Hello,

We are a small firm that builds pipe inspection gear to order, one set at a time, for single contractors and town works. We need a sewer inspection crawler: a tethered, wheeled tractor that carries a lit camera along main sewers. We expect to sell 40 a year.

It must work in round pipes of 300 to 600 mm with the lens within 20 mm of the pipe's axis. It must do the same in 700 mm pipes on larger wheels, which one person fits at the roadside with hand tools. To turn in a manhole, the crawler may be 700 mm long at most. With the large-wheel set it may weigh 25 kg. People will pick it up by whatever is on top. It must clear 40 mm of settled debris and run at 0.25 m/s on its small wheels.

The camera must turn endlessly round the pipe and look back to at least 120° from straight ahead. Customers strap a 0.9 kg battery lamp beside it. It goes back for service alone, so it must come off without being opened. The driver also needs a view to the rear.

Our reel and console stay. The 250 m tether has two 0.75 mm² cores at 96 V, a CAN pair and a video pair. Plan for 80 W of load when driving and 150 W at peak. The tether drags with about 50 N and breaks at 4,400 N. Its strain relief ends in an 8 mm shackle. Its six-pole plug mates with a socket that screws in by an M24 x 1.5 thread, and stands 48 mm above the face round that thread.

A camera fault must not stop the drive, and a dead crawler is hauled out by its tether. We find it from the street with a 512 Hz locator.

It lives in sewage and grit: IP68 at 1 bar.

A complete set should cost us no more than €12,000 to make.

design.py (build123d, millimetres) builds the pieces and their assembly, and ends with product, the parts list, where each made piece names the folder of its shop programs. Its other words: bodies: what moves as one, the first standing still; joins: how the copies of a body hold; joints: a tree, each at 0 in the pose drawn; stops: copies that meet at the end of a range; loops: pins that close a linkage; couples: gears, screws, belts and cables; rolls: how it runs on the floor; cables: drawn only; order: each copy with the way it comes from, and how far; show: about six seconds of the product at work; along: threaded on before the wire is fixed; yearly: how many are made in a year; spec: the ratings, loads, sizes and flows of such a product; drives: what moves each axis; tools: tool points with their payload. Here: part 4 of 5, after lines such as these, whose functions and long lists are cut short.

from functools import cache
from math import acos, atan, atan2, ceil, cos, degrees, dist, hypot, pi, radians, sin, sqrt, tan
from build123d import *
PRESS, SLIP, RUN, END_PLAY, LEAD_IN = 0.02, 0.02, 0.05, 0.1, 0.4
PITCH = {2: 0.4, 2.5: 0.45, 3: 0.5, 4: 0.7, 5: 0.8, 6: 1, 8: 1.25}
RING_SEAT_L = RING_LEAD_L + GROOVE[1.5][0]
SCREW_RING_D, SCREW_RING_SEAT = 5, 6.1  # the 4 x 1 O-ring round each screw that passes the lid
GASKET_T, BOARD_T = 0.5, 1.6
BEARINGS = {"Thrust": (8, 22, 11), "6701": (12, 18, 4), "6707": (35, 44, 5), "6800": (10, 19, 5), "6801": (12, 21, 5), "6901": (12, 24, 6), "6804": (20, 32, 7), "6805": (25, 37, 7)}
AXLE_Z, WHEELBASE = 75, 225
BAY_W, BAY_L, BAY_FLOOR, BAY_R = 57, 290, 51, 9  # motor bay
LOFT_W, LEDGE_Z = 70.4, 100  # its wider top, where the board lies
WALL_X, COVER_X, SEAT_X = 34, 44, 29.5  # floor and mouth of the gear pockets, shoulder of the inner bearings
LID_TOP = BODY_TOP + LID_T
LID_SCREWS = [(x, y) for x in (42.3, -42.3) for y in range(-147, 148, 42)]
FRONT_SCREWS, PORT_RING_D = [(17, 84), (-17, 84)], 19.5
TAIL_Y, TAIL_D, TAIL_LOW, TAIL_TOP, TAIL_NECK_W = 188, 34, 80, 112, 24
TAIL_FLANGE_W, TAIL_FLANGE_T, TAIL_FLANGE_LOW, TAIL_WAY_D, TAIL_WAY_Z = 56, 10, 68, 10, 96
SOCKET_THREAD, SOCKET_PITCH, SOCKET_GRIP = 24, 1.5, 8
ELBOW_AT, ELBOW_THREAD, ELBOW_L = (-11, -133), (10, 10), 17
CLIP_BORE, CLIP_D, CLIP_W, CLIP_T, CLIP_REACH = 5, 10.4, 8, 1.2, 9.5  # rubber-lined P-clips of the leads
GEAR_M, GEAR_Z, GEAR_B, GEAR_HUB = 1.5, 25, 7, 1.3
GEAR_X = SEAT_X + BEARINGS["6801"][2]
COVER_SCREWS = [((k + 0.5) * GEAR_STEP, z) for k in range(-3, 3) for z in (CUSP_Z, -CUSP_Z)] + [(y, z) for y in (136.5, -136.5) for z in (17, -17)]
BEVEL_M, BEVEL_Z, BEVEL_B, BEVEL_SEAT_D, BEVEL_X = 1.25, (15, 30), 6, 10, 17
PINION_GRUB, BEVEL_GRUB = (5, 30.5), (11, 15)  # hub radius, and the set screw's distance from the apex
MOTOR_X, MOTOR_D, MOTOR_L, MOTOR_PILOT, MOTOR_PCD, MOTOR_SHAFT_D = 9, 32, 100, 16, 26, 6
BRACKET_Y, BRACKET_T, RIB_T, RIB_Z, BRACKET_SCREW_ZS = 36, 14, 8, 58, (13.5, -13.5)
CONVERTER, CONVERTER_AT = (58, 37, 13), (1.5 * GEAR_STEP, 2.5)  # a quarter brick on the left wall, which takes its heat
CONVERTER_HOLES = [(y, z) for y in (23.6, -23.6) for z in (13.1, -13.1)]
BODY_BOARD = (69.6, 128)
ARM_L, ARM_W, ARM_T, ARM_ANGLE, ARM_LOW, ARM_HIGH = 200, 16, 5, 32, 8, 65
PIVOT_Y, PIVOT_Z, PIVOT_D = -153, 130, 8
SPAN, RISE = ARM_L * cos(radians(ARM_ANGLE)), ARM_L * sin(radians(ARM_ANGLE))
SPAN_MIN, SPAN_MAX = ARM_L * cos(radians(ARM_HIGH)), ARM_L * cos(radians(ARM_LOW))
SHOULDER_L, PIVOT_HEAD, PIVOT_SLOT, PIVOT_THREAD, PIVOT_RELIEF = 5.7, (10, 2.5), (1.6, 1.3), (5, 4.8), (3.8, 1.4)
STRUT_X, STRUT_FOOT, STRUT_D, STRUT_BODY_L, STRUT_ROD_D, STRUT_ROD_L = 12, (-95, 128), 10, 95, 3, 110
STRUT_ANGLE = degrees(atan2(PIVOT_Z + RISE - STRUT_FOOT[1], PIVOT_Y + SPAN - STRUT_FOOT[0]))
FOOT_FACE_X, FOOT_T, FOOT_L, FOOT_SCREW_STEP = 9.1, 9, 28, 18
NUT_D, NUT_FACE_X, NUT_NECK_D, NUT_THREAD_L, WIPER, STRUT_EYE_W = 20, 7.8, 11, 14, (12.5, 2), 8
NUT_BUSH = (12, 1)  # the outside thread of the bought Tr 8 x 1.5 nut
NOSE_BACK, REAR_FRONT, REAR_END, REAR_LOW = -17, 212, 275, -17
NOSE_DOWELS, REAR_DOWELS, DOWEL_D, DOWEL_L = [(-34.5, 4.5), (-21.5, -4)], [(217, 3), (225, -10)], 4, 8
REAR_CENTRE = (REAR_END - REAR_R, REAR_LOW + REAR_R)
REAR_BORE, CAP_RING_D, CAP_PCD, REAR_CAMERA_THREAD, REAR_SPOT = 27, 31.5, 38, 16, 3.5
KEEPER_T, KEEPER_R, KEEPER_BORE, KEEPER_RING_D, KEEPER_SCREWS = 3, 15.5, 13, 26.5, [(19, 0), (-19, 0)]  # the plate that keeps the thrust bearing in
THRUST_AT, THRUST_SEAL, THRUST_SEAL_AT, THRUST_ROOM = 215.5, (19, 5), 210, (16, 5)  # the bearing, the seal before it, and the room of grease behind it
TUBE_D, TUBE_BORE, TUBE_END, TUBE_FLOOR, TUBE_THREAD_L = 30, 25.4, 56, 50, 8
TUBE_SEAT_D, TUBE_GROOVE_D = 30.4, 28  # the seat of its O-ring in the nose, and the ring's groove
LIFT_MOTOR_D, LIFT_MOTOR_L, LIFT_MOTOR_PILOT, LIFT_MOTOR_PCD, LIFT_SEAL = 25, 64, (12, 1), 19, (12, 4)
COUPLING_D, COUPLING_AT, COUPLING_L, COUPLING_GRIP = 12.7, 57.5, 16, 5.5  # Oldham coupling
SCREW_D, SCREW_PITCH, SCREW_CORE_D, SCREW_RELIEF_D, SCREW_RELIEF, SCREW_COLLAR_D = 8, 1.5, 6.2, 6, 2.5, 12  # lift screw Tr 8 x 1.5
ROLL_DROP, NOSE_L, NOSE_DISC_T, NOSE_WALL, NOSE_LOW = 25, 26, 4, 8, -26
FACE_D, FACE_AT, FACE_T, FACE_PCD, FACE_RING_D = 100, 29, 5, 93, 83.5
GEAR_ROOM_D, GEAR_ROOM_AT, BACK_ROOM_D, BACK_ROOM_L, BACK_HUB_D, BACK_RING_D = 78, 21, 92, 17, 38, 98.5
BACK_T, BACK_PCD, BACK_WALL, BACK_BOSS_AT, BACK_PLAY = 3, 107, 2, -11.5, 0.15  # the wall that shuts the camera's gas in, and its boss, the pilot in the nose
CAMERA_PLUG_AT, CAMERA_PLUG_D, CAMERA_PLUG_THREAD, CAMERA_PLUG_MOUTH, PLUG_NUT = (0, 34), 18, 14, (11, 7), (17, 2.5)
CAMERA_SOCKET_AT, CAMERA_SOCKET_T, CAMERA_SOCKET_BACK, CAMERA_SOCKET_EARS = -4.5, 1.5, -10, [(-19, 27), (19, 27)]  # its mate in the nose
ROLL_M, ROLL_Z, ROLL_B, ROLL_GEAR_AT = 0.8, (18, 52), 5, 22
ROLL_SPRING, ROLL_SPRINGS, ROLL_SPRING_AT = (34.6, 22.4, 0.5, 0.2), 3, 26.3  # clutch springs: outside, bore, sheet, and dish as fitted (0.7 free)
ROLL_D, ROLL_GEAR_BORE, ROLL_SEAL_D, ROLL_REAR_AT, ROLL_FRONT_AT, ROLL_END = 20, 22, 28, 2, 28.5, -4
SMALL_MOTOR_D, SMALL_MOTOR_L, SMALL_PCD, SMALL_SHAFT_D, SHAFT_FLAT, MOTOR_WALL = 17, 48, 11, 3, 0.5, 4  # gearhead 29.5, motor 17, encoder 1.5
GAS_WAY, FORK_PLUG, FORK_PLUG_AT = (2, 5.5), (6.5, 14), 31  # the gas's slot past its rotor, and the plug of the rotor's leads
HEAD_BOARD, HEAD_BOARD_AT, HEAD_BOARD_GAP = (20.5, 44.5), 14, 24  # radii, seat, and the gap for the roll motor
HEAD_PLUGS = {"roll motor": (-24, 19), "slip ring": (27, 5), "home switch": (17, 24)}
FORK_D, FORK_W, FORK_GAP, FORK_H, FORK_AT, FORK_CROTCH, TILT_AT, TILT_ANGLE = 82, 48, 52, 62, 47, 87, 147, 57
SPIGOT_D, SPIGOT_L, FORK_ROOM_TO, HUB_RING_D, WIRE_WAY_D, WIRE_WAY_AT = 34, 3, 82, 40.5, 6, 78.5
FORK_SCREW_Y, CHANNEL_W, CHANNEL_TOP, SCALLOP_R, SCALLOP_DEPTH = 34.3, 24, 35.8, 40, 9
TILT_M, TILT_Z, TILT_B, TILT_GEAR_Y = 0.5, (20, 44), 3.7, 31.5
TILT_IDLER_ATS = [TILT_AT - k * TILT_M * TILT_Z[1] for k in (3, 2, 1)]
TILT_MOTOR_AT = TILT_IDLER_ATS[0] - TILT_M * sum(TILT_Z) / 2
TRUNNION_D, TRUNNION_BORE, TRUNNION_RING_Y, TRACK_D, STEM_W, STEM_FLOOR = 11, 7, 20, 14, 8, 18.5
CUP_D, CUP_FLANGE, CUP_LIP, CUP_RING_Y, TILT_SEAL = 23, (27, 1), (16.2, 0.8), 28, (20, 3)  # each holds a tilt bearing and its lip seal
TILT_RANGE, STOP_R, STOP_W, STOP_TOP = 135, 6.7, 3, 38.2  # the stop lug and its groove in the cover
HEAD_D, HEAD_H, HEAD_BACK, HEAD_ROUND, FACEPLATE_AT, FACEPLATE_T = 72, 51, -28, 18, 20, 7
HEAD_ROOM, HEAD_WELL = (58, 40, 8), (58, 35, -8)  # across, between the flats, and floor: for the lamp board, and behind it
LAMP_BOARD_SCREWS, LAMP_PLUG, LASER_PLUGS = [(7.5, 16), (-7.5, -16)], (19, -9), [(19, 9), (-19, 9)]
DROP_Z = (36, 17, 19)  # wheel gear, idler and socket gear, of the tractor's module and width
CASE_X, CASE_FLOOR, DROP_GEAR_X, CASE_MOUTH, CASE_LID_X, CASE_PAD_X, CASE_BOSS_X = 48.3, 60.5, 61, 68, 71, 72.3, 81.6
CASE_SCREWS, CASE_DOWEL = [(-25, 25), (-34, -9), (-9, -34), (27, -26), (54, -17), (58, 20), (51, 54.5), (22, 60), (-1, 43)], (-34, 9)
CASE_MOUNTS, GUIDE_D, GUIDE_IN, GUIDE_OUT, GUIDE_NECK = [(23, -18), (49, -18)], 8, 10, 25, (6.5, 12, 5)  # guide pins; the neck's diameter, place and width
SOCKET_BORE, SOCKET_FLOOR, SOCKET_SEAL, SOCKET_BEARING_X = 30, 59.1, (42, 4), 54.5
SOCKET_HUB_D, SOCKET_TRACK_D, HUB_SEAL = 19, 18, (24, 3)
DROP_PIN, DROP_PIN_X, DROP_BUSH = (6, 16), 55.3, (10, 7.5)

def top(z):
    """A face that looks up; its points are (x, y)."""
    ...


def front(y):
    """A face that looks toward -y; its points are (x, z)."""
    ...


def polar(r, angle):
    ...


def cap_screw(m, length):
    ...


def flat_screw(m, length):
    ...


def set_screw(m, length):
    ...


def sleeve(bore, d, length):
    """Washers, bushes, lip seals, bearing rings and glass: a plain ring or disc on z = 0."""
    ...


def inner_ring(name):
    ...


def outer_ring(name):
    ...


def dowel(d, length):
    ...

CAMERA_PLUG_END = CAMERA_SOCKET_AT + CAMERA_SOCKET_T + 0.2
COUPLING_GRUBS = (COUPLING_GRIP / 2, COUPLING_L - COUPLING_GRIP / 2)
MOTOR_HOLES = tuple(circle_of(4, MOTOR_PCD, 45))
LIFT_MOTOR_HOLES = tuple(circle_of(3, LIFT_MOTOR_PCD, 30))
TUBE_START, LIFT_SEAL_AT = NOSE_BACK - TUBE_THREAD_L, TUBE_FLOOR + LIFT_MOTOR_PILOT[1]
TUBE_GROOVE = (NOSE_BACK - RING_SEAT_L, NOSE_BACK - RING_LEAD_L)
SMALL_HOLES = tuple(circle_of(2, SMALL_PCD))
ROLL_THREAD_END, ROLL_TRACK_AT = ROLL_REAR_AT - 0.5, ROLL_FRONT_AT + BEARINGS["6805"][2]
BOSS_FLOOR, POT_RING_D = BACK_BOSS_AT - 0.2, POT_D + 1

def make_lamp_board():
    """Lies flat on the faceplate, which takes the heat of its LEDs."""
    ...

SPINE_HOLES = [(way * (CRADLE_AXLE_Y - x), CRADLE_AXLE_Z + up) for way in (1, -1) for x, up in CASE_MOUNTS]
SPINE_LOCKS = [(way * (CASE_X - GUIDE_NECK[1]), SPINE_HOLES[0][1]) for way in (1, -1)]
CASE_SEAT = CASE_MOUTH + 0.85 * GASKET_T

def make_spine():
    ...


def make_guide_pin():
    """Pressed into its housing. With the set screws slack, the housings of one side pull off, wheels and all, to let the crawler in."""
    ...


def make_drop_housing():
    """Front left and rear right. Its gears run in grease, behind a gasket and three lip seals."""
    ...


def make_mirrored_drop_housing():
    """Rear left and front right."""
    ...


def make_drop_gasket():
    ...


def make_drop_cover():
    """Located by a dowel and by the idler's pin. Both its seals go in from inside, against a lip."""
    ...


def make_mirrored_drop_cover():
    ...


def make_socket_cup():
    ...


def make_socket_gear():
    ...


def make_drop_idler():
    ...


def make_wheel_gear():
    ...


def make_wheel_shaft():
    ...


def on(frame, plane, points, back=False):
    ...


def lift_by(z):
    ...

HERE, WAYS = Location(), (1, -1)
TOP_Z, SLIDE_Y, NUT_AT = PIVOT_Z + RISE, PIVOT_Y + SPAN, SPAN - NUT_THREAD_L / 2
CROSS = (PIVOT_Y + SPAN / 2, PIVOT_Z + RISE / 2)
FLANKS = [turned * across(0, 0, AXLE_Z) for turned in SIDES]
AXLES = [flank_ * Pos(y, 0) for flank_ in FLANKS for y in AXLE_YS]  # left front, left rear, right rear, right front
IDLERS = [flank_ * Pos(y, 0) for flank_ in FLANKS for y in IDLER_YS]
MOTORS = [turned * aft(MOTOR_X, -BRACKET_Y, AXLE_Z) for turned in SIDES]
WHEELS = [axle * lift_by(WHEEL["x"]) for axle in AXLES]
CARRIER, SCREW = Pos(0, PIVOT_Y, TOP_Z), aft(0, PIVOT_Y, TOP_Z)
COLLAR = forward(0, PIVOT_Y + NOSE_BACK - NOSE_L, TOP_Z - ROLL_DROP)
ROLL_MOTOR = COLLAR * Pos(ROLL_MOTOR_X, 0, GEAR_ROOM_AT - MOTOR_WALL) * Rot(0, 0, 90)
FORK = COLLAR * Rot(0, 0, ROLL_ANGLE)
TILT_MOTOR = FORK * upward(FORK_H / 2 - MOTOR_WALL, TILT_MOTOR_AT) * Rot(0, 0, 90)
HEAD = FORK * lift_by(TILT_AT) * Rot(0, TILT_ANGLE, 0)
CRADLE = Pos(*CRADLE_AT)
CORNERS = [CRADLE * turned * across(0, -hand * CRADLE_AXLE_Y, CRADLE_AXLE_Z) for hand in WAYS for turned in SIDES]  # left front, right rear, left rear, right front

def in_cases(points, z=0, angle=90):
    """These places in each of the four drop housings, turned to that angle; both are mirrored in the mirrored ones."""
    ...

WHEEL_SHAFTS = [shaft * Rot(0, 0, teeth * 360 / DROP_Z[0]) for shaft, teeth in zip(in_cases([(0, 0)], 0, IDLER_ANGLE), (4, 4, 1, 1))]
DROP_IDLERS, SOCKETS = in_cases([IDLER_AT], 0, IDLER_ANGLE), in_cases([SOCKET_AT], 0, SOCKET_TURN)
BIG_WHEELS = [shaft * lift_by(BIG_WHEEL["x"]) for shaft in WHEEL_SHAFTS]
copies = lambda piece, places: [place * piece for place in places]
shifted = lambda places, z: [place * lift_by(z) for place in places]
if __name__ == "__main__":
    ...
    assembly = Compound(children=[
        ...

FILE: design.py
        HEAD * lift_by(FACEPLATE_AT - BOARD_T) * make_lamp_board(),  # Lamp board-1
        *copies(cap_screw(2, 6), on(HEAD, top(FACEPLATE_AT - 2 * BOARD_T), LAMP_BOARD_SCREWS, True)),  # Lamp board screw
        # Cradle
        CRADLE * make_spine(),  # Cradle spine-1
        *copies(make_drop_housing(), CORNERS[:2]),  # Drop housing
        *copies(make_mirrored_drop_housing(), CORNERS[2:]),  # Mirrored drop housing
        *copies(make_guide_pin(), in_cases(CASE_MOUNTS)),  # Guide pin
        *copies(set_screw(5, 16), [place for way in WAYS for place in on(CRADLE, front(way * (SPINE_HOLES[0][0] + GUIDE_NECK[0] / 2 + 16)), SPINE_LOCKS, way > 0)]),  # Lock screw
        *copies(make_drop_gasket(), shifted(CORNERS[:2], CASE_MOUTH) + [place * Rot(0, 180, 0) for place in shifted(CORNERS[2:], CASE_MOUTH + GASKET_T)]),  # Drop gasket
        *copies(make_drop_cover(), CORNERS[:2]),  # Drop cover
        *copies(make_mirrored_drop_cover(), CORNERS[2:]),  # Mirrored drop cover
        *copies(dowel(DOWEL_D, DOWEL_L), in_cases([CASE_DOWEL], CASE_LID_X - DOWEL_L)),  # Cover dowel
        *copies(flat_screw(2.5, 8), in_cases(CASE_SCREWS, CASE_LID_X)),  # Drop cover screw
        *copies(make_socket_cup(), SOCKETS),  # Socket cup
        *copies(outer_ring("6707"), shifted(SOCKETS, SOCKET_BEARING_X)),  # 6707 outer ring
        *copies(inner_ring("6707"), shifted(SOCKETS, SOCKET_BEARING_X)),  # 6707 inner ring
        *copies(sleeve(BEARINGS["6707"][0], *SOCKET_SEAL), shifted(SOCKETS, CASE_X)),  # Socket seal
        *copies(sleeve(SOCKET_TRACK_D, *HUB_SEAL), shifted(SOCKETS, CASE_SEAT)),  # Hub seal
        *copies(make_socket_gear(), shifted(SOCKETS, DROP_GEAR_X)),  # Socket gear
        *copies(make_drop_idler(), shifted(DROP_IDLERS, DROP_GEAR_X)),  # Drop idler
        *copies(sleeve(DROP_PIN[0] + RUN, *DROP_BUSH), shifted(DROP_IDLERS, DROP_GEAR_X + (GEAR_B - DROP_BUSH[1]) / 2)),  # Drop bush
        *copies(dowel(*DROP_PIN), shifted(DROP_IDLERS, DROP_PIN_X)),  # Drop dowel
        *copies(make_wheel_gear(), WHEEL_SHAFTS),  # Wheel gear
        *copies(make_wheel_shaft(), WHEEL_SHAFTS),  # Wheel shaft
    ])


# ---------------------------------------------------------------- product

ALU, BRASS, STAINLESS, SHEET_STEEL, GEAR_STEEL, BRONZE = "aluminium 6061-T6", "brass C360", "stainless steel 303", "stainless steel 304", "alloy steel 42CrMo4", "phosphor bronze"
HARD_STAINLESS = "stainless steel 420"
X, Y, Z = [1, 0, 0], [0, 1, 0], [0, 0, 1]


def named(piece, *numbers):
    return [f"{piece}-{n}" for n in numbers]


def run_of(piece, count, batch=1):
    """The copies of that batch, when a piece comes in batches of this count."""
    return named(piece, *range(count * (batch - 1) + 1, count * batch + 1))


def point(frame, *at):
    return [round(v, 3) for v in (frame * Pos(*at)).position]


def toward(frame, *way):
    return [round(v, 6) for v in (frame * Pos(*way)).position - frame.position]


def times(k, way):
    return [k * v for v in way]


def thread(male, d, start, end, pitch=None):
    return {"male": male, "d": d, "pitch": pitch or PITCH[d], "from": list(start), "to": list(end)}


def made(name, material, finish=None, *threads):
    finish = finish or {ALU: "aluminium", BRASS: "brass", BRONZE: "bronze", GEAR_STEEL: "steel"}.get(material, "stainless steel")
    return {name: {"folder": name.lower().replace(" ", "_"), "material": material, "finish": finish, **({"threads": list(threads)} if threads else {})}}


def bought(name, what, material=None, finish=None, grams=None, *threads):
    more = {"material": material, "finish": finish, "grams": grams, "threads": list(threads)}
    return {name: {"bought": what, **{k: v for k, v in more.items() if v}}}


def screws(**kinds):
    return {name.replace("_", " "): {"bought": what, "material": SHEET_STEEL, "finish": "stainless steel"} for name, what in kinds.items()}


def motor(name, what, grams, m, holes, shaft="steel"):
    taps = [thread(False, m, (x, y, 0), (x, y, -2 * m - 1)) for x, y in holes]
    return bought(name, what, "steel", "dark grey paint", grams, *taps) | bought(name + " shaft", what, shaft, "steel")


def rubber(name, what):
    return bought(name, what, "rubber NBR", "black rubber")


def screwed_in(d, length, pitch):
    return thread(True, d, (0, 0, 0), (0, 0, -length), pitch)


TYRE, BIG_TYRE = "pneumatic tyre 150 x 37 with tube and angled valve TR87", "pneumatic block tyre 200 x 50 with tube and angled valve TR87"
STRUT, SLIP_RING = "stainless gas strut 3/10, 50 stroke, 100 N, with eyes", "capsule slip ring 12.4 mm, 18 ways of 2 A"
TWO_WAY_SEAL = "double-acting pressure shaft seal with dust lip, 5 bar both ways, "

pieces = {
    **made("Body", BRASS), **made("Side cover", BRASS), **made("Lid", BRASS), **made("Tail", BRASS), **made("Left rail", BRASS), **made("Right rail", BRASS),
    **made("Front plate", ALU), **made("Hatch", "FR4", "green"), **made("Motor bracket", ALU), **made("Axle", HARD_STAINLESS), **made("Cross shaft", STAINLESS),
    **made("Drive gear", GEAR_STEEL), **made("Idler", GEAR_STEEL),
    **made("Inner rim", ALU), **made("Outer rim", ALU), **made("Big inner rim", ALU), **made("Big outer rim", ALU),
    **made("Inner arm", SHEET_STEEL, None, thread(False, 5, (ARM_L / 2, 0, 0), (ARM_L / 2, 0, ARM_T))),
    **made("Outer arm", SHEET_STEEL, None, thread(False, 5, (0, 0, 0), (0, 0, ARM_T))),
    **made("Pivot shaft", STAINLESS), **made("Slide shaft", STAINLESS), **made("Arm spacer", "acetal (POM)", "black plastic"), **made("Pivot washer", BRASS),
    **made("Pivot screw", BRONZE, None, thread(True, PIVOT_THREAD[0], (0, 0, -PIVOT_RELIEF[1]), (0, 0, -PIVOT_THREAD[1]))),
    **made("Strut foot", ALU, None, thread(False, 5, (FOOT_FACE_X, *STRUT_FOOT), (FOOT_FACE_X - FOOT_T, *STRUT_FOOT))),
    **made("Lift nut", BRONZE, None, thread(False, NUT_BUSH[0], (-NUT_THREAD_L / 2, 0, 0), (NUT_THREAD_L / 2, 0, 0), NUT_BUSH[1])),
    **bought("Screw nut", "bronze lead screw nut Tr 8 x 1.5 (ISO 2904), 14 long, with outside thread M12 x 1", BRONZE, "bronze", None,
             thread(True, NUT_BUSH[0], (0, 0, 0), (0, 0, NUT_THREAD_L), NUT_BUSH[1])),
    **made("Lift screw", HARD_STAINLESS),
    **made("Left side", SHEET_STEEL), **made("Right side", SHEET_STEEL), **made("Strap", SHEET_STEEL), **made("Bearing plate", STAINLESS), **made("Rear cap", ALU),
    **made("Rear housing", ALU, None, thread(False, REAR_CAMERA_THREAD, (0, REAR_END - REAR_SPOT, REAR_CENTRE[1]), (0, REAR_CENTRE[0] + REAR_BORE / 2, REAR_CENTRE[1]), 1)),
    **made("Motor tube", ALU, None, thread(True, TUBE_D, (0, 0, TUBE_START), (0, 0, TUBE_GROOVE[0]), 1)),
    **made("Nose", ALU, None, thread(False, TUBE_D, (0, ROLL_DROP, RING_SEAT_L - NOSE_L), (0, ROLL_DROP, NOSE_WALL - NOSE_L), 1)),
    **made("Collar", ALU), **made("Collar back", ALU), **made("Collar face", ALU, "black"), **made("Roll hub", ALU, "dark grey"),
    **made("Roll shaft", HARD_STAINLESS, None, thread(True, ROLL_D, (0, 0, ROLL_END), (0, 0, ROLL_THREAD_END), 1)),
    **made("Ring nut", BRASS, None, thread(False, ROLL_D, (0, 0, ROLL_END), (0, 0, ROLL_REAR_AT), 1)),
    **made("Roll gear", BRASS), **made("Roll pinion", STAINLESS), **made("Roll spacer", STAINLESS), **made("Fork", ALU), **made("Fork cover", ALU), **made("Fork gasket", "rubber NBR", "black rubber"),
    **made("Tilt pinion", STAINLESS), **made("Tilt idler", BRASS), **made("Tilt gear", BRONZE), **made("Tilt shaft", HARD_STAINLESS), **made("Clutch cap", STAINLESS),
    **made("Trunnion", HARD_STAINLESS), **made("Bearing cup", STAINLESS),
    **made("Head", ALU), **made("Faceplate", ALU), **made("Head gasket", "silicone", "grey rubber"),
    **made("Body board", "FR4", "green"), **made("Head board", "FR4", "green"), **made("Lamp board", "FR4", "white"),
    **made("Cradle spine", ALU), **made("Drop housing", ALU), **made("Mirrored drop housing", ALU), **made("Drop cover", ALU), **made("Mirrored drop cover", ALU),
    **made("Drop gasket", "rubber NBR", "black rubber"), **made("Guide pin", STAINLESS), **made("Socket cup", HARD_STAINLESS),
    **made("Socket gear", GEAR_STEEL), **made("Drop idler", GEAR_STEEL), **made("Wheel gear", GEAR_STEEL), **made("Wheel shaft", HARD_STAINLESS),
    **screws(Cover_screw="ISO10642 M4x10", Motor_screw="ISO7380 M3x20", Bracket_screw="ISO10642 M3x12", Converter_screw="ISO10642 M3x10", Board_screw="ISO7380 M2.5x6",
             Front_screw="ISO4762 M5x12", Tail_screw="ISO4762 M6x18", Lid_screw="ISO7380 M4x10", Hatch_screw="ISO10642 M3x8", Elbow_nut="ISO4035 M10x1",
             Rim_screw="ISO7380 M4x8", Wheel_screw="ISO7380 M5x20", Wheel_washer="ISO7089 M5", Rail_screw="ISO10642 M3x10", Rail_bolt="ISO7380 M3x25",
             Carrier_screw="ISO7380 M4x8", Strap_screw="ISO7380 M3x5", Clip_screw="ISO7380 M3x10", Clip_nut="ISO4032 M3", Nut_set_screw="ISO4026 M3x4", Cap_screw="ISO10642 M2x6",
             Lift_motor_screw="ISO4762 M3x12", Thrust_screw="ISO7380 M5x8", Thrust_washer="ISO7089 M5", Plate_screw="ISO10642 M3x8", Nose_screw="ISO7380 M3x16",
             Face_screw="ISO10642 M2.5x10", Small_motor_screw="ISO10642 M2x8", Hub_screw="ISO4762 M4x16", Clutch_screw="ISO10642 M3x8", Back_screw="ISO10642 M2.5x8", Socket_screw="ISO7380 M2.5x6",
             Fork_screw="ISO4762 M2.5x8", Faceplate_screw="ISO4762 M2x10", Lamp_board_screw="ISO4762 M2x6", Lock_screw="ISO4026 M5x16", Drop_cover_screw="ISO10642 M2.5x8",
             Set_screw="ISO4026 M3x3", Bevel_set_screw="ISO4026 M3x6", Idler_dowel="ISO2338 8x18", Tilt_dowel="ISO2338 3x8", Drop_dowel="ISO2338 6x16",
             Carrier_dowel="ISO2338 4x8", Cover_dowel="ISO2338 4x8", Wheel_key="parallel key DIN 6885 A 4x4x10"),
    **bought("Gear key", "parallel key DIN 6885 A 4x4x8", "steel C45", "steel"), **bought("Bevel key", "parallel key DIN 6885 A 3x3x10", "steel C45", "steel"),
    **{f"{size} {ring} ring": {"bought": f"BEARING {size}", "material": HARD_STAINLESS} for size in ("6800", "6801", "6901", "6804", "6805") for ring in ("outer", "inner")},
    **{f"{size} {ring} ring": {"bought": what, "material": HARD_STAINLESS, "finish": "steel"} for ring in ("outer", "inner") for size, what in
       (("6701", "ball bearing 6701-2RS, 12 x 18 x 4"), ("6707", "ball bearing 6707-2RS, 35 x 44 x 5"), ("Thrust", "double-row angular-contact ball bearing 30/8-2RS, 8 x 22 x 11, C0 2.6 kN"))},
    **bought("Roll spring", "slotless disc spring for ball bearings, 34.6 x 22.4 x 0.5", "spring steel", "blackened steel"),
    **bought("Tilt spring", "disc spring DIN 2093 A 16, 16 x 8.2 x 0.9", "spring steel", "blackened steel"),
    **bought("Coupling", "Oldham coupling 12.7 x 16, stainless hubs bored 6, 1 N m", STAINLESS, "stainless steel", 11,
             *[thread(False, 3, (0, MOTOR_SHAFT_D / 2, z), (0, COUPLING_D / 2, z)) for z in COUPLING_GRUBS]),
    **bought("Wiper", "greased felt ring 8 x 12.5 x 2", "felt", "grey felt"), **bought("Cable clip", "rubber-lined stainless P-clip for leads of 4 to 5 mm", SHEET_STEEL, "stainless steel"),
    **bought("Drop bush", "sintered bronze bush 6 x 10 x 8, faced to 7.5", "sintered bronze", "bronze"),
    **bought("Idler bush", "sintered bronze bush 8 x 12 x 10, faced to 9.6", "sintered bronze", "bronze"),
    **bought("Cable bush", "nylon cable bush 6 x 7 x 13", "PA6", "white plastic"), **bought("Tail bush", "nylon cable bush 8 x 10 x 35", "PA6", "white plastic"),
    **bought("Board washer", "nylon washer 2.7 x 6 x 0.5", "PA6", "white plastic"), **bought("Clip washer", "spacer washer 3.2 x 7 x 1", SHEET_STEEL, "stainless steel"),
    **bought("Bevel wheel", "hardened bevel gear, module 1.25, 30 teeth", "steel", "steel", None, thread(False, 3, (0, 5, BEVEL_GRUB[1]), (0, *BEVEL_GRUB))),
    **bought("Bevel pinion", "hardened bevel gear, module 1.25, 15 teeth", "steel", "steel", None, thread(False, 3, (0, 3, PINION_GRUB[1]), (0, *PINION_GRUB))),
    **motor("Drive motor", "planetary gear motor 32 mm, 24 V 30 W, 66:1, with encoder", 380, 3, MOTOR_HOLES),
    **motor("Lift motor", "planetary gear motor 25 mm, 24 V 17 W, 19:1, with encoder and hardened, ground stainless shaft", 140, 3, LIFT_MOTOR_HOLES, HARD_STAINLESS),
    **motor("Roll motor", "planetary gear motor 17 mm, 24 V 2 W, 415:1, with encoder", 52, 2, SMALL_HOLES),
    **motor("Tilt motor", "planetary gear motor 17 mm, 24 V 2 W, 415:1, with encoder", 52, 2, SMALL_HOLES),
    **rubber("Axle seal", "pressure shaft seal with dust lip, 12 x 22 x 6, 10 bar"), **rubber("Thrust seal", "pressure shaft seal with dust lip, 12 x 19 x 5, 5 bar"),
    **rubber("Socket seal", "double-lip shaft seal, 35 x 42 x 4"), **rubber("Hub seal", "double-lip shaft seal, 18 x 24 x 3"),
    **rubber("Lift seal", TWO_WAY_SEAL + "6 x 12 x 4"), **rubber("Roll seal", TWO_WAY_SEAL + "28 x 35 x 5"), **rubber("Tilt seal", TWO_WAY_SEAL + "14 x 20 x 3"),
    **rubber("Slip ring sleeve", "rubber sleeve 12 x 15 x 4"),
    **{name: {"bought": "bonded seal M3, 3.1 x 6.4 x 1.3", "material": SHEET_STEEL, "finish": "stainless steel"} for name in ("Motor screw seal", "Rail bolt seal")},
    **{f"{name} O-ring": {"bought": f"ORING {d - 1:g}x1", "material": "rubber NBR"} for name, d in dict(Rail=SCREW_RING_D, Cup=CUP_D - 1, Trunnion=TRUNNION_D - 1).items()},
    **rubber("Side O-ring", "O-ring 200 x 2, laid in its groove"), **rubber("Lid O-ring", "O-ring 230 x 2, laid in its groove"), **rubber("Hatch O-ring", "O-ring 60 x 1.5, laid in its groove"),
    **{f"{name} O-ring": {"bought": f"ORING {d - 1.5:g}x1.5", "material": "rubber NBR"} for name, d in
       dict(Port=PORT_RING_D, Cap=CAP_RING_D, Tube=TUBE_GROOVE_D + 1.5, Nose=BACK_RING_D, Back=BACK_RING_D, Pot=POT_RING_D, Plate=KEEPER_RING_D, Face=FACE_RING_D, Hub=HUB_RING_D).items()},
    **bought("Tyre", TYRE, "rubber NR", "black rubber", 190), **bought("Tyre valve", TYRE, "brass", "black plastic", 10),
    **bought("Big tyre", BIG_TYRE, "rubber NR", "black rubber", 390), **bought("Big tyre valve", BIG_TYRE, "brass", "black plastic", 10),
    **bought("Tether socket", "six-pole tether socket with O-ring, IP68, 250 V 8 A, pull 4.4 kN", SHEET_STEEL, "stainless steel", 70, screwed_in(SOCKET_THREAD, SOCKET_GRIP, SOCKET_PITCH)),

    **bought("Fill valve", "gas fill valve M8 with sealing ring and cap", "brass", "brass", 14, screwed_in(8, 9, 1.25)),
    **bought("Camera valve", "flush gas fill valve M5 with sealing ring and cap", SHEET_STEEL, "stainless steel", 2, screwed_in(5, 7, PITCH[5])),
    **bought("Converter", "isolated DC/DC converter, quarter brick, 43 to 160 V in, 24 V 6.3 A out, with inlet fuse", "aluminium", "black plastic", 70,
             *[thread(False, 3, (*at, 0), (*at, -6)) for at in CONVERTER_HOLES]),
    **bought("Elbow gland", "angled cable gland M10 x 1 with O-ring, for 4 to 6 mm, IP68", "brass", "nickel", 22, screwed_in(*ELBOW_THREAD, 1)),
    **bought("Cable gland", "cable gland M8 x 1 with O-ring, for 3.5 to 5 mm, IP68", "brass", "nickel", 5, screwed_in(8, 6, 1)),
    **bought("Locating coil", "potted sonde coil 512 Hz, 0.5 W", "plastic", "black plastic", 16),
    **bought("Gas strut", STRUT, SHEET_STEEL, "stainless steel", 35), **bought("Gas strut rod", STRUT, SHEET_STEEL, "chrome", 9),
    **bought("Slip ring", SLIP_RING, "plastic", "black plastic", 9), **bought("Slip ring rotor", SLIP_RING, "plastic", "black plastic", 2),
    **bought("Fork plug", "keyed round plug and socket 6.5 mm, 14 ways of 1 A", "plastic", "black plastic", 1),
    **bought("Camera plug", "gas-tight keyed panel plug M14 x 1 with O-ring and solder pins, 16 ways of 4 A, IP68 unmated", SHEET_STEEL, "nickel", 12,
             thread(True, CAMERA_PLUG_THREAD, (0, 0, BACK_T), (0, 0, CAMERA_PLUG_END), 1)),
    **bought("Plug nut", "panel nut M14 x 1", "brass", "nickel", 2, thread(False, CAMERA_PLUG_THREAD, (0, 0, 0), (0, 0, PLUG_NUT[1]), 1)),
    **bought("Camera socket", "keyed blind-mate flange socket with floating insert, 16 ways of 4 A", "plastic", "black plastic", 5),
    **bought("Roll shim", "shim ring 22 x 28 x 0.5", "spring steel", "steel"),
    **bought("Home switch", "potted Hall switch 6 x 3, 3.3 V", "plastic", "black plastic", 0.3), "Home magnet": {"bought": "MAGNET 3x2"},
    **bought("Camera", "zoom camera module 5 V 1.5 W, zoom and focus by VISCA on a 3.3 V serial port", "aluminium", "black", 45),
    **bought("Reversing camera", "sealed camera M16 x 1 with six LEDs, 5 V 1 W", SHEET_STEEL, "black", 16, thread(True, REAR_CAMERA_THREAD, (0, 0, 4.5), (0, 0, -11), 1)),
    **bought("Camera nut", "sealing nut M16 x 1 with its seal", SHEET_STEEL, "stainless steel", 3, thread(False, REAR_CAMERA_THREAD, (0, 0, 0), (0, 0, 4), 1)),
    **bought("Window", "sapphire window 24 x 2", "glass", "clear", 4), **bought("Lamp lens", "LED lens 9 mm", "PC", "clear", 0.3),
    **bought("Laser", "sealed laser module 6 mm, 5 V 1 mW", "brass", "black", 2),
}

bodies, joints, couples, joins, wheels = {"body": ["Body-1"]}, [], [], [], []


def joint(name, base, members, at, axis, kind="hinge", **more):
    """A body, and the joint of the same name that carries it."""
    bodies[name] = members
    joints.append({"name": name, "type": kind, "on": base, "moves": name, "at": at, "axis": axis, **more})


def mesh(follows, drive, ratio, follower, driver):
    couples.append({"follows": follows, "drive": drive, "ratio": ratio, "between": [follower, driver]})


def join(how, *pairs):
    joins.extend([a, b, how] for a, b in pairs)


def put(names, way=None, travel=None, **more):
    return {"put": [names] if isinstance(names, str) else names, **({"from": way, "travel": travel} if way else {}), **more}


def group(name, *steps):
    return {"group": name, "steps": list(steps)}


def bearing(size, n):
    return [f"{size} outer ring-{n}", f"{size} inner ring-{n}"]


def wheel_parts(n, big):
    """Wheel n of the crawler or of the cradle: its copies, and the steps that build it and fit it."""
    inner, outer, tyre, valve = [f"{'Big ' + s.lower() if big else s}-{n}" for s in ("Inner rim", "Outer rim", "Tyre", "Tyre valve")]
    frame, k = (BIG_WHEELS if big else WHEELS)[n - 1], n + 4 * big
    out, bolts, fixing = toward(frame, 0, 0, 1), run_of("Rim screw", 3, k), [f"Wheel {s}-{k}" for s in ("key", "washer", "screw")]
    steps = [put(fixing[0], toward(frame, 1, 0, 0), 10), group(f"wheel {k}", put(inner), put([tyre, valve], out, 60), put(outer, out, 40), put(bolts, out, 30)),
             put(f"@wheel {k}", out, 40), put(fixing[1], out, 30), put(fixing[2], out, 45)]
    join("press", (tyre, inner))
    join("glue", (valve, tyre))
    return [inner, outer, tyre, valve, *bolts, *fixing], steps


# Each side of the tractor: gearmotor, bevel pair, cross shaft, and two idlers to each axle
drive_steps, motor_steps, cover_steps, wheel_steps = [], [], [], []
for s, (hand, way) in enumerate(zip(("left", "right"), WAYS), 1):
    out, along, ends = times(way, X), times(way, Y), ("front", "rear")[::way]
    axles, idlers, cross = (2 * s - 1, 2 * s), range(4 * s - 3, 4 * s + 1), f"Cross shaft-{s}"
    for n, end in zip(axles, ends):
        parts, steps = wheel_parts(n, False)
        joint(f"{hand} {end} wheel", "body", [f"{piece}-{n}" for piece in ("Axle", "Drive gear", "Gear key", "6801 inner ring", "6901 inner ring")] + parts, point(AXLES[n - 1], 0, 0, COVER_X), X)
        wheels.append([f"{hand} {end} wheel", f"Tyre-{n}"])
        wheel_steps += steps
        join("press", (f"Axle seal-{n}", f"Side cover-{s}"))
        join("press", *[(f"{piece}-{n}", f"Axle-{n}") for piece in ("6801 inner ring", "6901 inner ring", "Gear key", "Wheel key")])
    for n in idlers:
        joint(f"idler {n}", "body", [f"Idler-{n}", f"Idler bush-{n}"], point(IDLERS[n - 1], 0, 0, GEAR_X), X)
        join("press", (f"Idler bush-{n}", f"Idler-{n}"), (f"Idler dowel-{n}", "Body-1"))
    on_cross = [f"Gear key-{s + 4}", f"Bevel key-{s}", *named("6801 inner ring", s + 4, s + 6)]
    joint(f"{hand} drive", "body", [cross, f"Drive gear-{s + 4}", f"Bevel wheel-{s}", f"Bevel set screw-{s}", *on_cross], point(FLANKS[s - 1], 0, 0, GEAR_X), X)
    joint(f"{hand} motor", "body", [f"Drive motor shaft-{s}", f"Bevel pinion-{s}", f"Set screw-{s}", f"6800 inner ring-{s}"], point(MOTORS[s - 1], 0, 0, 0), Y)
    join("glue", (f"Bevel pinion-{s}", f"Drive motor shaft-{s}"))
    join("press", *[(copy, cross) for copy in on_cross], (f"6800 inner ring-{s}", f"Bevel pinion-{s}"))
    row = [(f"{hand} {ends[0]} wheel", f"Drive gear-{axles[0]}"), *[(f"idler {n}", f"Idler-{n}") for n in idlers], (f"{hand} {ends[1]} wheel", f"Drive gear-{axles[1]}")]
    row.insert(3, (f"{hand} drive", f"Drive gear-{s + 4}"))
    for (drive, driver), (follows, follower) in zip(row, row[1:]):
        mesh(follows, drive, -1, follower, driver)
    mesh(f"{hand} motor", f"{hand} drive", BEVEL_Z[1] / BEVEL_Z[0], f"Bevel pinion-{s}", f"Bevel wheel-{s}")

    drive_steps += [put(named("Idler dowel", *idlers), out, 25)]
    for n, shaft, outer in ((s + 4, cross, bearing("6801", s + 6)), *[(n, f"Axle-{n}", bearing("6901", n)) for n in axles]):
        drive_steps += [group(f"shaft {n}", put(shaft), put(f"Gear key-{n}", along, 10), put(f"Drive gear-{n}", times(-1, out), 35), put(bearing("6801", n), times(-1, out), 25), put(outer, out, 35)),
                        put(f"@shaft {n}", out, 40)]
    drive_steps += [put(f"Bevel key-{s}", path=[times(3, along), times(-3, out), [0, 0, 60]]), put(f"Bevel wheel-{s}", path=[times(-14, out), [0, 0, 70]]), put(f"Bevel set screw-{s}", Z, 45)]
    for n in idlers:
        cover_steps += [group(f"idler {n}", put(f"Idler-{n}"), put(f"Idler bush-{n}", out, 15)), put(f"@idler {n}", out, 25)]
    cover_steps += [put(f"Side O-ring-{s}", out, 35),
                    group(f"{hand} cover", put(f"Side cover-{s}"), put(named("Axle seal", *axles), times(-1, out), 20)),
                    put(f"@{hand} cover", out, 40), put(run_of("Cover screw", len(COVER_SCREWS), s), out, 20)]
    motor_steps += [group(f"{hand} motor", put(f"Motor bracket-{s}"), put([f"Drive motor-{s}", f"Drive motor shaft-{s}"], times(-1, along), 30), put(run_of("Motor screw", 4, s), along, 25),
                          group(f"{hand} pinion", put(f"Bevel pinion-{s}"), put(bearing("6800", s), times(-1, along), 15)), put(f"@{hand} pinion", along, 25), put(f"Set screw-{s}", Z, 20)),
                    put(f"@{hand} motor", path=[times(-6.5, along), [0, 0, 70]]), put(run_of("Bracket screw", 2, s), out, 30)]

# The lift: the screw draws the nut forward, and the arms rise
FOLD, RAISE = SPAN_MAX - SPAN, SPAN_MIN - SPAN
joint("arms", "body", ["Pivot shaft-1", *named("Inner arm", 1, 2), *named("Pivot screw", 1, 2), *named("Arm spacer", 1, 2, 3, 4)], [0, PIVOT_Y, PIVOT_Z], X)
joint("outer arms", "arms", ["Slide shaft-1", *named("Outer arm", 1, 2), *named("Pivot screw", 3, 4), *named("Pivot washer", 1, 2)], [0, *CROSS], X)
rear_parts = ["Rear housing-1", *run_of("Rear cap", 2), *run_of("Cap O-ring", 2), *run_of("Cap screw", 8), "Reversing camera-1", "Camera nut-1", "Thrust outer ring-1", "Bearing plate-1",
              "Thrust seal-1", "Plate O-ring-1", *run_of("Plate screw", 2)]
tube_parts = ["Motor tube-1", "Tube O-ring-1", "Lift seal-1", "Lift motor-1", *run_of("Motor screw seal", 3), *run_of("Lift motor screw", 3), *run_of("Cable gland", 3)]
nose_parts = ["Nose-1", "Camera valve-1", "Camera socket-1", *run_of("Socket screw", 2), "Nose O-ring-1", "Pot O-ring-1", *run_of("Nose screw", 5)]
back_parts = ["Collar back-1", "Back O-ring-1", *run_of("Back screw", 5), "Camera plug-1", "Plug nut-1", "Home switch-1"]
collar_parts = ["Collar-1", "Camera valve-2", "Collar face-1", "Face O-ring-1", *run_of("Face screw", 6), "Roll seal-1", "6804 outer ring-1", "6805 outer ring-1",
                "Roll motor-1", *run_of("Small motor screw", 2), "Head board-1", *named("Board screw", 5, 6, 7), "Slip ring-1", "Slip ring sleeve-1"]
side_parts = ["Left side-1", "Right side-1", *run_of("Carrier screw", 8), *run_of("Carrier dowel", 8), "Strap-1", *run_of("Strap screw", 3), "Clip washer-1",
              *[copy for piece in ("Cable clip", "Clip screw", "Clip nut") for copy in run_of(piece, 2)]]
joint("carrier", "outer arms", [*side_parts, *rear_parts, *tube_parts, *nose_parts, *back_parts, *collar_parts], [0, PIVOT_Y, TOP_Z], X)
joint("lift", "carrier", ["Lift nut-1", "Screw nut-1", "Nut set screw-1", *run_of("Wiper", 2)], [0, SLIDE_Y, TOP_Z], times(-1, Y), "slide", range=[-FOLD, -RAISE])
joint("lift screw", "carrier", ["Lift screw-1", "Lift motor shaft-1", "Coupling-1", *named("Set screw", 3, 4), "Thrust inner ring-1", "Thrust washer-1", "Thrust screw-1"], point(SCREW, 0, 0, THRUST_AT), Y)
joint("strut", "lift", ["Gas strut-1"], [STRUT_X, SLIDE_Y, TOP_Z], X)
joint("strut rod", "strut", ["Gas strut rod-1"], [STRUT_X, *STRUT_FOOT], [0, *polar(-1, radians(STRUT_ANGLE))], "slide", range=[-16, 34])
mesh("lift screw", "lift", 360 / SCREW_PITCH, "Lift screw-1", "Screw nut-1")
loops = [{"between": ["lift", "arms"], "at": [0, SLIDE_Y, TOP_Z], "axis": X},
         {"between": ["body", "outer arms"], "at": [0, SLIDE_Y, PIVOT_Z], "axis": X, "type": "slot", "along": Y},
         {"between": ["strut rod", "body"], "at": [STRUT_X, *STRUT_FOOT], "axis": X}]
join("press", *[(f"Inner arm-{n}", "Pivot shaft-1") for n in (1, 2)], *[(f"Outer arm-{n}", "Slide shaft-1") for n in (1, 2)])
join("press", ("Thrust inner ring-1", "Lift screw-1"), ("Lift seal-1", "Motor tube-1"), ("Thrust seal-1", "Bearing plate-1"), *[(copy, "Lift nut-1") for copy in run_of("Wiper", 2)])
join("press", *[(copy, "Nose-1") for copy in named("Carrier dowel", 1, 2, 5, 6)], *[(copy, "Rear housing-1") for copy in named("Carrier dowel", 3, 4, 7, 8)])
join("glue", ("Locating coil-1", "Hatch-1"), ("Tail bush-1", "Tail-1"))

# The camera: endless roll, and tilt in the fork
AHEAD, BEHIND, FORK_UP, FORK_DOWN, GAZE = times(-1, Y), Y, toward(FORK, 0, 1, 0), toward(FORK, 0, -1, 0), toward(HEAD, 0, 0, 1)
cup_parts = [copy for piece in ("Bearing cup", "Cup O-ring", "Tilt seal", "6701 outer ring") for copy in run_of(piece, 2)]
fork_parts = ["Fork-1", *run_of("Fork cover", 2), *run_of("Fork gasket", 2), *run_of("Fork screw", 16), *cup_parts, "Tilt motor-1", *run_of("Small motor screw", 2, 2), *run_of("Tilt dowel", 3)]
shaft_parts = ["Roll shaft-1", "Roll shim-1", "Ring nut-1", "Home magnet-1", "Roll gear-1", *run_of("Roll spring", ROLL_SPRINGS), "Roll spacer-1", "6804 inner ring-1", "6805 inner ring-1", "Slip ring rotor-1", "Fork plug-1"]
joint("camera roll", "carrier", [*shaft_parts, "Roll hub-1", "Hub O-ring-1", *run_of("Hub screw", 4), *fork_parts], point(COLLAR, 0, 0, ROLL_FRONT_AT), AHEAD)
joint("roll motor", "carrier", ["Roll motor shaft-1", "Roll pinion-1"], point(ROLL_MOTOR, 0, 0, 0), AHEAD)
mesh("roll motor", "camera roll", -ROLL_Z[1] / ROLL_Z[0], "Roll pinion-1", "Roll gear-1")
TILT_ENDS = [-TILT_RANGE - TILT_ANGLE, TILT_RANGE - TILT_ANGLE]
face_parts = ["Faceplate-1", "Head gasket-1", "Window-1", "Camera-1", *run_of("Lamp lens", 4), *run_of("Laser", 2), "Lamp board-1", *run_of("Lamp board screw", 2), *run_of("Faceplate screw", 4)]
trunnion_parts = ["Tilt gear-1", "Tilt shaft-1", "Tilt spring-1", "Clutch cap-1", "Clutch screw-1", "Trunnion-1", "Trunnion O-ring-1", "Cable bush-1", *run_of("6701 inner ring", 2)]
joint("tilt", "camera roll", ["Head-1", *trunnion_parts, *face_parts], point(HEAD, 0, 0, 0), FORK_UP, range=TILT_ENDS)
drive, driver = "tilt", "Tilt gear-1"
for n in (3, 2, 1):
    joint(f"tilt idler {n}", "camera roll", [f"Tilt idler-{n}"], point(FORK, 0, TILT_GEAR_Y, TILT_IDLER_ATS[n - 1]), FORK_UP)
    mesh(f"tilt idler {n}", drive, -1, f"Tilt idler-{n}", driver)
    drive, driver = f"tilt idler {n}", f"Tilt idler-{n}"
joint("tilt motor", "camera roll", ["Tilt motor shaft-1", "Tilt pinion-1"], point(TILT_MOTOR, 0, 0, 0), FORK_UP)
mesh("tilt motor", drive, -TILT_Z[1] / TILT_Z[0], "Tilt pinion-1", driver)
join("press", *[(copy, "Roll shaft-1") for copy in ("6804 inner ring-1", "6805 inner ring-1")], ("Roll seal-1", "Collar face-1"))
join("glue", ("Roll pinion-1", "Roll motor shaft-1"), ("Tilt pinion-1", "Tilt motor shaft-1"), ("Home magnet-1", "Ring nut-1"), ("Home switch-1", "Collar back-1"))
join("solder", ("Camera plug-1", "Head board-1"))
join("press", *[(copy, "Fork-1") for copy in run_of("Tilt dowel", 3)], *[(f"Tilt seal-{n}", f"Bearing cup-{n}") for n in (1, 2)])
join("glue", *[(f"6701 outer ring-{n}", f"Bearing cup-{n}") for n in (1, 2)])
join("press", ("6701 inner ring-1", "Tilt shaft-1"), ("6701 inner ring-2", "Trunnion-1"), ("Tilt shaft-1", "Head-1"), ("Trunnion-1", "Head-1"), ("Cable bush-1", "Trunnion-1"))
join("press", ("Slip ring sleeve-1", "Collar back-1"), ("Slip ring-1", "Slip ring sleeve-1"))
join("glue", ("Slip ring rotor-1", "Roll shaft-1"), *[(copy, "Faceplate-1") for copy in ("Window-1", *run_of("Lamp lens", 4), *run_of("Laser", 2))])

# The cradle: each socket turns its wheel through an idler, so the way of turning is kept.
cradle_steps = [put("Cradle spine-1")]
for n, corner in enumerate(CORNERS, 1):
    housing, cover = [f"Drop {piece}-{n}" if n < 3 else f"Mirrored drop {piece}-{n - 2}" for piece in ("housing", "cover")]
    out, inward, shaft, cup, gear_key = toward(corner, 0, 0, 1), toward(corner, 0, 0, -1), f"Wheel shaft-{n}", f"Socket cup-{n}", f"Gear key-{n + 6}"
    inner, outer, large = bearing("6801", n + 8), bearing("6901", n + 4), bearing("6707", n)
    pins, dowels, seals = run_of("Guide pin", 2, n), [f"Drop dowel-{n}", f"Cover dowel-{n}"], [f"Axle seal-{n + 4}", f"Hub seal-{n}"]
    parts, steps = wheel_parts(n, True)
    joint(f"cradle wheel {n}", "body", [shaft, f"Wheel gear-{n}", gear_key, inner[1], outer[1], *parts], point(corner, 0, 0, CASE_MOUTH), X)
    joint(f"cradle idler {n}", "body", [f"Drop idler-{n}", f"Drop bush-{n}"], point(DROP_IDLERS[n - 1], 0, 0, CASE_FLOOR), X)
    joint(f"cradle socket {n}", "body", [cup, f"Socket gear-{n}", large[1]], point(SOCKETS[n - 1], 0, 0, CASE_FLOOR), X)
    wheels.append([f"cradle wheel {n}", f"Big tyre-{n}"])
    mesh(f"cradle idler {n}", f"cradle wheel {n}", -DROP_Z[0] / DROP_Z[1], f"Drop idler-{n}", f"Wheel gear-{n}")
    mesh(f"cradle socket {n}", f"cradle idler {n}", -DROP_Z[1] / DROP_Z[2], f"Socket gear-{n}", f"Drop idler-{n}")
    join("press", *[(copy, housing) for copy in (*pins, *dowels, f"Socket seal-{n}")], *[(copy, cover) for copy in seals], (f"Drop bush-{n}", f"Drop idler-{n}"))
    join("press", *[(copy, shaft) for copy in (inner[1], outer[1], gear_key, f"Wheel key-{n + 4}")], (large[1], cup), (f"Socket gear-{n}", cup))
    join("glue", (large[0], housing))
    cradle_steps += [
        group(f"drop {n}", put(housing), put([*pins, f"Socket seal-{n}"], inward, 15), put(dowels, out, 20),
              group(f"socket {n}", put(cup), put(large, inward, 15), put(f"Socket gear-{n}", out, 15)), put(f"@socket {n}", out, 25),
              group(f"wheel shaft {n}", put(shaft), put(gear_key, toward(WHEEL_SHAFTS[n - 1], 1, 0, 0), 10), put(f"Wheel gear-{n}", inward, 20), put(inner, inward, 10), put(outer, out, 30)),
              put(f"@wheel shaft {n}", out, 20), group(f"drop idler {n}", put(f"Drop idler-{n}"), put(f"Drop bush-{n}", out, 12)), put(f"@drop idler {n}", out, 15), put(f"Drop gasket-{n}", out, 30),
              group(f"drop cover {n}", put(cover), put(seals, inward, 15)), put(f"@drop cover {n}", out, 35), put(run_of("Drop cover screw", len(CASE_SCREWS), n), out, 15), *steps),
        put(f"@drop {n}", out, 35)]
cradle_steps += [put(named("Lock screw", 1, 2), BEHIND, 20), put(named("Lock screw", 3, 4), AHEAD, 20)]

BLIND, LEFT, RIGHT, DOWNWARD = times(-1, GAZE), X, times(-1, X), times(-1, Z)
cup_steps = [step for n, way, inward in ((1, FORK_UP, FORK_DOWN), (2, FORK_DOWN, FORK_UP)) for step in (
    group(f"cup {n}", put(f"Bearing cup-{n}"), put(bearing("6701", n), inward, 10), put(f"Tilt seal-{n}", inward, 10), put(f"Cup O-ring-{n}", inward, 10)), put(f"@cup {n}", way, 15))]
camera_steps = group(
    "camera", put("Fork-1"), put(run_of("Tilt dowel", 3), FORK_UP, 12),
    put(["Tilt motor-1", "Tilt motor shaft-1"], FORK_DOWN, 75), put(run_of("Small motor screw", 2, 2), FORK_UP, 15), put("Tilt pinion-1", FORK_UP, 10),
    put("Head-1", AHEAD, 80), put("Tilt shaft-1", FORK_UP, 20),
    group("trunnion", put("Trunnion-1"), put("Trunnion O-ring-1", FORK_UP, 5), put("Cable bush-1", FORK_DOWN, 15)), put("@trunnion", FORK_DOWN, 20), *cup_steps,
    *[put(f"{piece}-1", FORK_UP, 12) for piece in ("Tilt gear", "Tilt spring", "Clutch cap", "Clutch screw")], put(named("Tilt idler", 1, 3), FORK_UP, 10), put("Tilt idler-2", FORK_UP, 10),
    group("faceplate", put("Faceplate-1"), put(["Window-1", *run_of("Lamp lens", 4)], GAZE, 10), put("Head gasket-1", BLIND, 10), put("Lamp board-1", BLIND, 10),
          put(run_of("Laser", 2), BLIND, 20), put("Camera-1", BLIND, 20), put(run_of("Lamp board screw", 2), BLIND, 50)),
    put("@faceplate", GAZE, 50), put(run_of("Faceplate screw", 4), GAZE, 20),
    *[put(names, way, 15) for n, way in ((1, FORK_UP), (2, FORK_DOWN)) for names in (f"Fork gasket-{n}", f"Fork cover-{n}", run_of("Fork screw", 8, n))], put("Hub O-ring-1", BEHIND, 10),
    group("roll shaft", put("Roll shaft-1"), put("Roll hub-1", BEHIND, 55), put(["Slip ring-1", "Slip ring rotor-1"], BEHIND, 35), put("Fork plug-1", AHEAD, 25)),
    put("@roll shaft", BEHIND, 15), put(run_of("Hub screw", 4), BEHIND, 25), group("collar face", put("Collar face-1"), put("Roll seal-1", BEHIND, 15)), put("@collar face", BEHIND, 55),
    *[put(names, BEHIND, 45) for names in (bearing("6805", 1), "Roll shim-1", *reversed(run_of("Roll spring", ROLL_SPRINGS)), "Roll gear-1", "Roll spacer-1", bearing("6804", 1))],
    group("collar", put("Collar-1"), put(["Roll motor-1", "Roll motor shaft-1"], BEHIND, 35), put(run_of("Small motor screw", 2), AHEAD, 25), put("Roll pinion-1", AHEAD, 20),
          put("Face O-ring-1", AHEAD, 12), put("Camera valve-2", RIGHT, 12),
          group("head board", put("Head board-1"), put("Camera plug-1", BEHIND, 10)), put("@head board", BEHIND, 50), put(named("Board screw", 5, 6, 7), BEHIND, 25)),
    put("@collar", BEHIND, 50), put(run_of("Face screw", 6), AHEAD, 15),
    group("ring nut", put("Ring nut-1"), put("Home magnet-1", BEHIND, 5)), put("@ring nut", BEHIND, 25), put("Slip ring sleeve-1", BEHIND, 8), put("Back O-ring-1", BEHIND, 40),
    group("collar back", put("Collar back-1"), put("Home switch-1", AHEAD, 15), put("Pot O-ring-1", BEHIND, 25)),
    put("@collar back", BEHIND, 40), put(run_of("Back screw", 5), BEHIND, 12), put("Plug nut-1", BEHIND, 8))
screw_steps = group(
    "lift screw", put("Lift screw-1"), *[put(names, BEHIND, 20) for names in (bearing("Thrust", 1), "Thrust washer-1", "Thrust screw-1")],
    group("rear housing", put("Rear housing-1"), put("Cable gland-3", AHEAD, 12), put("Reversing camera-1", BEHIND, 20), put("Camera nut-1", BEHIND, 10),
          *[put(names, way, 12) for n, way in ((1, LEFT), (2, RIGHT)) for names in (f"Cap O-ring-{n}", f"Rear cap-{n}", run_of("Cap screw", 4, n), named("Carrier dowel", 4 * n - 1, 4 * n))]),
    put("@rear housing", BEHIND, 40), put("Plate O-ring-1", AHEAD, 150),
    group("bearing plate", put("Bearing plate-1"), put("Thrust seal-1", BEHIND, 10)), put("@bearing plate", AHEAD, 150), put(run_of("Plate screw", 2), AHEAD, 15),
    group("lift nut", put("Lift nut-1"), put("Screw nut-1", BEHIND, 20), put("Nut set screw-1", Z, 8), put("Wiper-1", BEHIND, 6), put("Wiper-2", AHEAD, 6)), put("@lift nut", AHEAD, 115, lead=SCREW_PITCH, at=point(SCREW, 0, 0, SPAN)))
UNDER_STRAP = [times(6, DOWNWARD), times(45, BEHIND), times(15, LEFT), times(30, Z)]
lift_steps = group(
    "lift", put("Nose-1"), put("Camera valve-1", Z, 12), put(run_of("Cable gland", 2), BEHIND, 15), put("Camera socket-1", AHEAD, 15), put(run_of("Socket screw", 2), AHEAD, 12),
    put(named("Carrier dowel", 1, 2), LEFT, 10), put(named("Carrier dowel", 5, 6), RIGHT, 10),
    group("lift motor", put("Motor tube-1"), put("Lift seal-1", AHEAD, 85), put(["Lift motor-1", "Lift motor shaft-1"], AHEAD, 100),
          put(run_of("Motor screw seal", 3), BEHIND, 20), put(run_of("Lift motor screw", 3), BEHIND, 20), put("Tube O-ring-1", AHEAD, 12), put("Coupling-1", BEHIND, 15), put("Set screw-3", Z, 15)),
    put("@lift motor", BEHIND, 20), screw_steps, put("@lift screw", BEHIND, 15), put("Set screw-4", Z, 15),
    put(["Gas strut-1", "Gas strut rod-1"], LEFT, 30), put("Strut foot-1", RIGHT, 10), put("Pivot screw-5", LEFT, 15),
    group("inner arm", put("Inner arm-1"), put("Pivot shaft-1", RIGHT, 25)), put("@inner arm", LEFT, 75),
    put("Inner arm-2", RIGHT, 25), put(named("Arm spacer", 1, 3), LEFT, 20), put(named("Arm spacer", 2, 4), RIGHT, 20),
    group("outer arm", put("Outer arm-1"), put("Slide shaft-1", RIGHT, 15)), put("@outer arm", LEFT, 70), put("Outer arm-2", RIGHT, 20),
    group("left side", put("Left side-1"), put("Clip screw-2", LEFT, 15), put("Cable clip-2", RIGHT, 20), put("Clip nut-2", RIGHT, 20)),
    *[put(names, way, 20) for n, way, plate in ((1, LEFT, "@left side"), (2, RIGHT, "Right side-1"))
      for names in (f"Pivot screw-{n}", plate, run_of("Carrier screw", 4, n), f"Pivot washer-{n}", f"Pivot screw-{n + 2}")],
    *[put(name, path=[times(20, BEHIND), times(10, LEFT), times(30, Z)]) for name in ("Clip washer-1", "Cable clip-1")],
    put("Strap-1", Z, 10), put([*run_of("Strap screw", 3), "Clip screw-1"], Z, 15), put("Clip nut-1", path=UNDER_STRAP),
    put("Left rail-1", LEFT, 15), put("Right rail-1", RIGHT, 15), put(run_of("Rail O-ring", 8), DOWNWARD, 8),
    group("lid", put("Lid-1"), put("Elbow gland-1", Z, 15), put("Elbow nut-1", DOWNWARD, 10),
          group("hatch", put("Hatch-1"), put(["Locating coil-1", "Hatch O-ring-1"], DOWNWARD, 12)), put("@hatch", Z, 12), put(run_of("Hatch screw", 4), DOWNWARD, 15)),
    put("@lid", DOWNWARD, 25), put(run_of("Rail screw", 6), DOWNWARD, 15), put(run_of("Rail bolt seal", 2), Z, 5), put(run_of("Rail bolt", 2), Z, 30),
    put("Nose O-ring-1", AHEAD, 10), camera_steps, put("@camera", AHEAD, 40), put(run_of("Nose screw", 5), BEHIND, 12))
order = [
    put("Body-1"), *drive_steps, *motor_steps, put("Converter-1", Z, 60), put(run_of("Converter screw", 4), LEFT, 25), *cover_steps,
    put(run_of("Board washer", 4), Z, 20), put("Body board-1", Z, 20), put(run_of("Board screw", 4), Z, 25),
    put("Front plate-1", AHEAD, 15), put(run_of("Front screw", 2), AHEAD, 20), put("Fill valve-1", BEHIND, 15),
    put("Port O-ring-1", BEHIND, 10), group("tail", put("Tail-1"), put("Tail bush-1", AHEAD, 30)), put("@tail", BEHIND, 20), put(run_of("Tail screw", 4), BEHIND, 20), put("Tether socket-1", Z, 15),
    put("Lid O-ring-1", Z, 10), lift_steps, put("@lift", Z, 30), put(run_of("Lid screw", len(LID_SCREWS)), Z, 15), *wheel_steps,
    group("cradle", *cradle_steps), put("@cradle", Z, 220)]


def cable(d, finish, *stations):
    """Stations are (body, frame, point, direction), each in that frame."""
    return {"d": d, "finish": finish, "through": [[body, point(frame, *at), toward(frame, *way)] for body, frame, at, way in stations]}


def lead(d, finish, body, frame, *stations):
    """A cable that stays on one body."""
    return cable(d, finish, *[(body, frame, at, way) for at, way in stations])


def head_plug(name, way=Z):
    return (*HEAD_PLUGS[name], HEAD_BOARD_AT - BOARD_T - 4), way


def in_clip(clip, way):
    """Both mouths of a clip on the carrier, for a lead that runs that way along its x."""
    return [("carrier", clip, (end * way * CLIP_W / 2, -CLIP_REACH, CLIP_D / 2), times(way, X)) for end in (-1, 1)]


def to_socket(x, y):
    """From a gland in the nose to the camera's socket."""
    way = -1 if x > 0 else 1
    return ((x, y, 2 - NOSE_L), Z), ((x, y, NOSE_WALL - NOSE_L + 2), Z), ((-way * CAMERA_PLUG_MOUTH[0] / 2, CAMERA_PLUG_AT[1], CAMERA_SOCKET_BACK + 2), (way, -0.25, 0))


def from_tether(x, finish, *stations):
    return lead(3, finish, "body", HERE, ((x, TAIL_Y + 5, TAIL_TOP - SOCKET_GRIP), (0, -1, -1)), ((x, TAIL_Y - 9, TAIL_WAY_Z), AHEAD), ((x, BAY_L / 2, TAIL_WAY_Z), AHEAD), *stations)


def round_motor(x, way, y):
    """From the fork plug, round that side of the tilt motor and down the wires' way."""
    beside = way * (SMALL_MOTOR_D / 2 + 2.5)
    return [((x, y, FORK_PLUG_AT + FORK_PLUG[1]), Z), ((0.6 * beside, y, TILT_MOTOR_AT - 11.5), (way, 0, 1)), ((beside, y, TILT_MOTOR_AT), Z),
            ((0.7 * beside + x, y - 4, WIRE_WAY_AT - 3), (-way, -0.8, 0.7)), ((x, -SPIGOT_D / 2, WIRE_WAY_AT), AHEAD), ((x, 4 - FORK_H / 2, WIRE_WAY_AT), AHEAD)]


def to_head(x, finish, *stations):
    """On under the lower fork cover and through the hollow trunnion."""
    fork = [*round_motor(1.8 * x, x, -1), ((1.8 * x, CHANNEL_Y, WIRE_WAY_AT + 7), Z), ((x, CHANNEL_Y, TILT_AT - 6), Z), ((x, CHANNEL_Y + 6, TILT_AT), Y)]
    return cable(1.6, finish, *[("camera roll", FORK, *q) for q in fork], *[("tilt", HEAD, *q) for q in (((x, -HEAD_WELL[1] / 2 - 3, 0), Y), *stations)])


LEAD_Z, PLUG_Y, PLUG_Z, LAMP_PLUG_AT, CHANNEL_Y = LID_TOP + 8, BODY_BOARD[1] / 2 - 5, LEDGE_Z + 5, FACEPLATE_AT - BOARD_T - 1, 1.7 - CHANNEL_TOP
MOTOR_TAIL, MOTOR_TOP, ROLL_TAIL = BRACKET_Y + MOTOR_L - 6, AXLE_Z + MOTOR_D / 2, GEAR_ROOM_AT - MOTOR_WALL - SMALL_MOTOR_L
LIFT_TAIL = NOSE_BACK - NOSE_L - TUBE_FLOOR + LIFT_MOTOR_L
CONVERTER_END = ((BAY_W - CONVERTER[2]) / 2, CONVERTER_AT[0] + CONVERTER[0] / 2)
RED, BLACK, GREY, ORANGE = "red rubber", "black rubber", "grey rubber", "orange rubber"
LOOP_CREST = ((-12, -25, 186), (0, 0.1, 1))

# Rails
#   96 V, 2.6 A   from the reel's isolated supply through its stop button, the tether and the socket to the converter;
#                 250 m of 0.75 mm2 leave 65 V of it at the full 150 W
#   24 V, 6.3 A   from the converter, isolated, which limits it, to J1 of the body board; all loads at their limits take 5.8 A, driving with lamps 3 A.
#                 Each branch trips well under that limit: F1 and F2 (2.5 A) for the drives, F3 (0.25 A) for the coil, F4 (0.5 A) for the board's own converter
#   24 V, 2.5 A   from the body board's fuse F5 and J4 (3 A), through the orange lead and the camera's socket and plug (4 A) to the head board;
#                 its loads at their limits take 1.92 A. A short here blows F5, and the crawler can still be driven out
#   3.3 V, 0.15 A from the body board's converter: its controller and oscillator, two CAN transceivers, video driver, pressure and tilt sensors, and the drive motors' encoders
#   5 V, 1.3 A    from the head board's converter: both cameras, lamps and lasers
#   3.3 V, 0.1 A  from that, through the head board's regulator: its controller and oscillator, CAN transceiver, video switch, pressure sensor, home switch and three encoders
# Loads
#   CAN and video pairs         J6 of the body board, lead from the socket; the video leaves balanced, from the line driver
#   camera's own CAN pair       J4 of the body board, from its second CAN port, whose transceiver withstands 24 V; the controller relays between the two ports
#   drive motors and encoders   H-bridges U4 and U5 of the body board, limited to 1.9 A (6 N m), leads from J2 and J3
#   locating coil               Q1 of the body board, lead from J5
#   lift motor and encoder      H-bridge U4 of the head board, limited to 1.4 A (800 N), through the camera's plug
#   roll motor and encoder      H-bridge U5 of the head board, limited to 0.1 A, lead from J3
#   roll's home switch          J6 of the head board
#   reversing camera            the head board's 5 V and video switch, through the camera's plug and the black lead along the carrier
#   tilt motor and encoder      H-bridge U6 of the head board, limited to 0.1 A, from J5 through the slip ring and the fork plug
#   camera, lamps and lasers    5 V, video, and the switches Q1 and Q2 of the head board, from J5 through the slip ring, the fork plug and the trunnion
#   zoom and focus              commands come by CAN, and leave the head board's controller by its serial port, on two more ways of J5
# There are no brakes: the lift screw locks itself, and the gearheads hold the camera through its two slip clutches.
# Lift and tilt find their zero on their stops, the roll at its home switch.
# The leads come crimped; their bare contacts pass glands and bores, and then click into their keyed housings.
# Plugs of unlike pin-out differ in their number of ways, so that no lead fits a socket where it would do harm.
cables = [
    from_tether(1.6, RED, ((14, 118, AXLE_Z + 9), (0.6, -1, -0.6)), ((*CONVERTER_END, AXLE_Z - 3), AHEAD)),
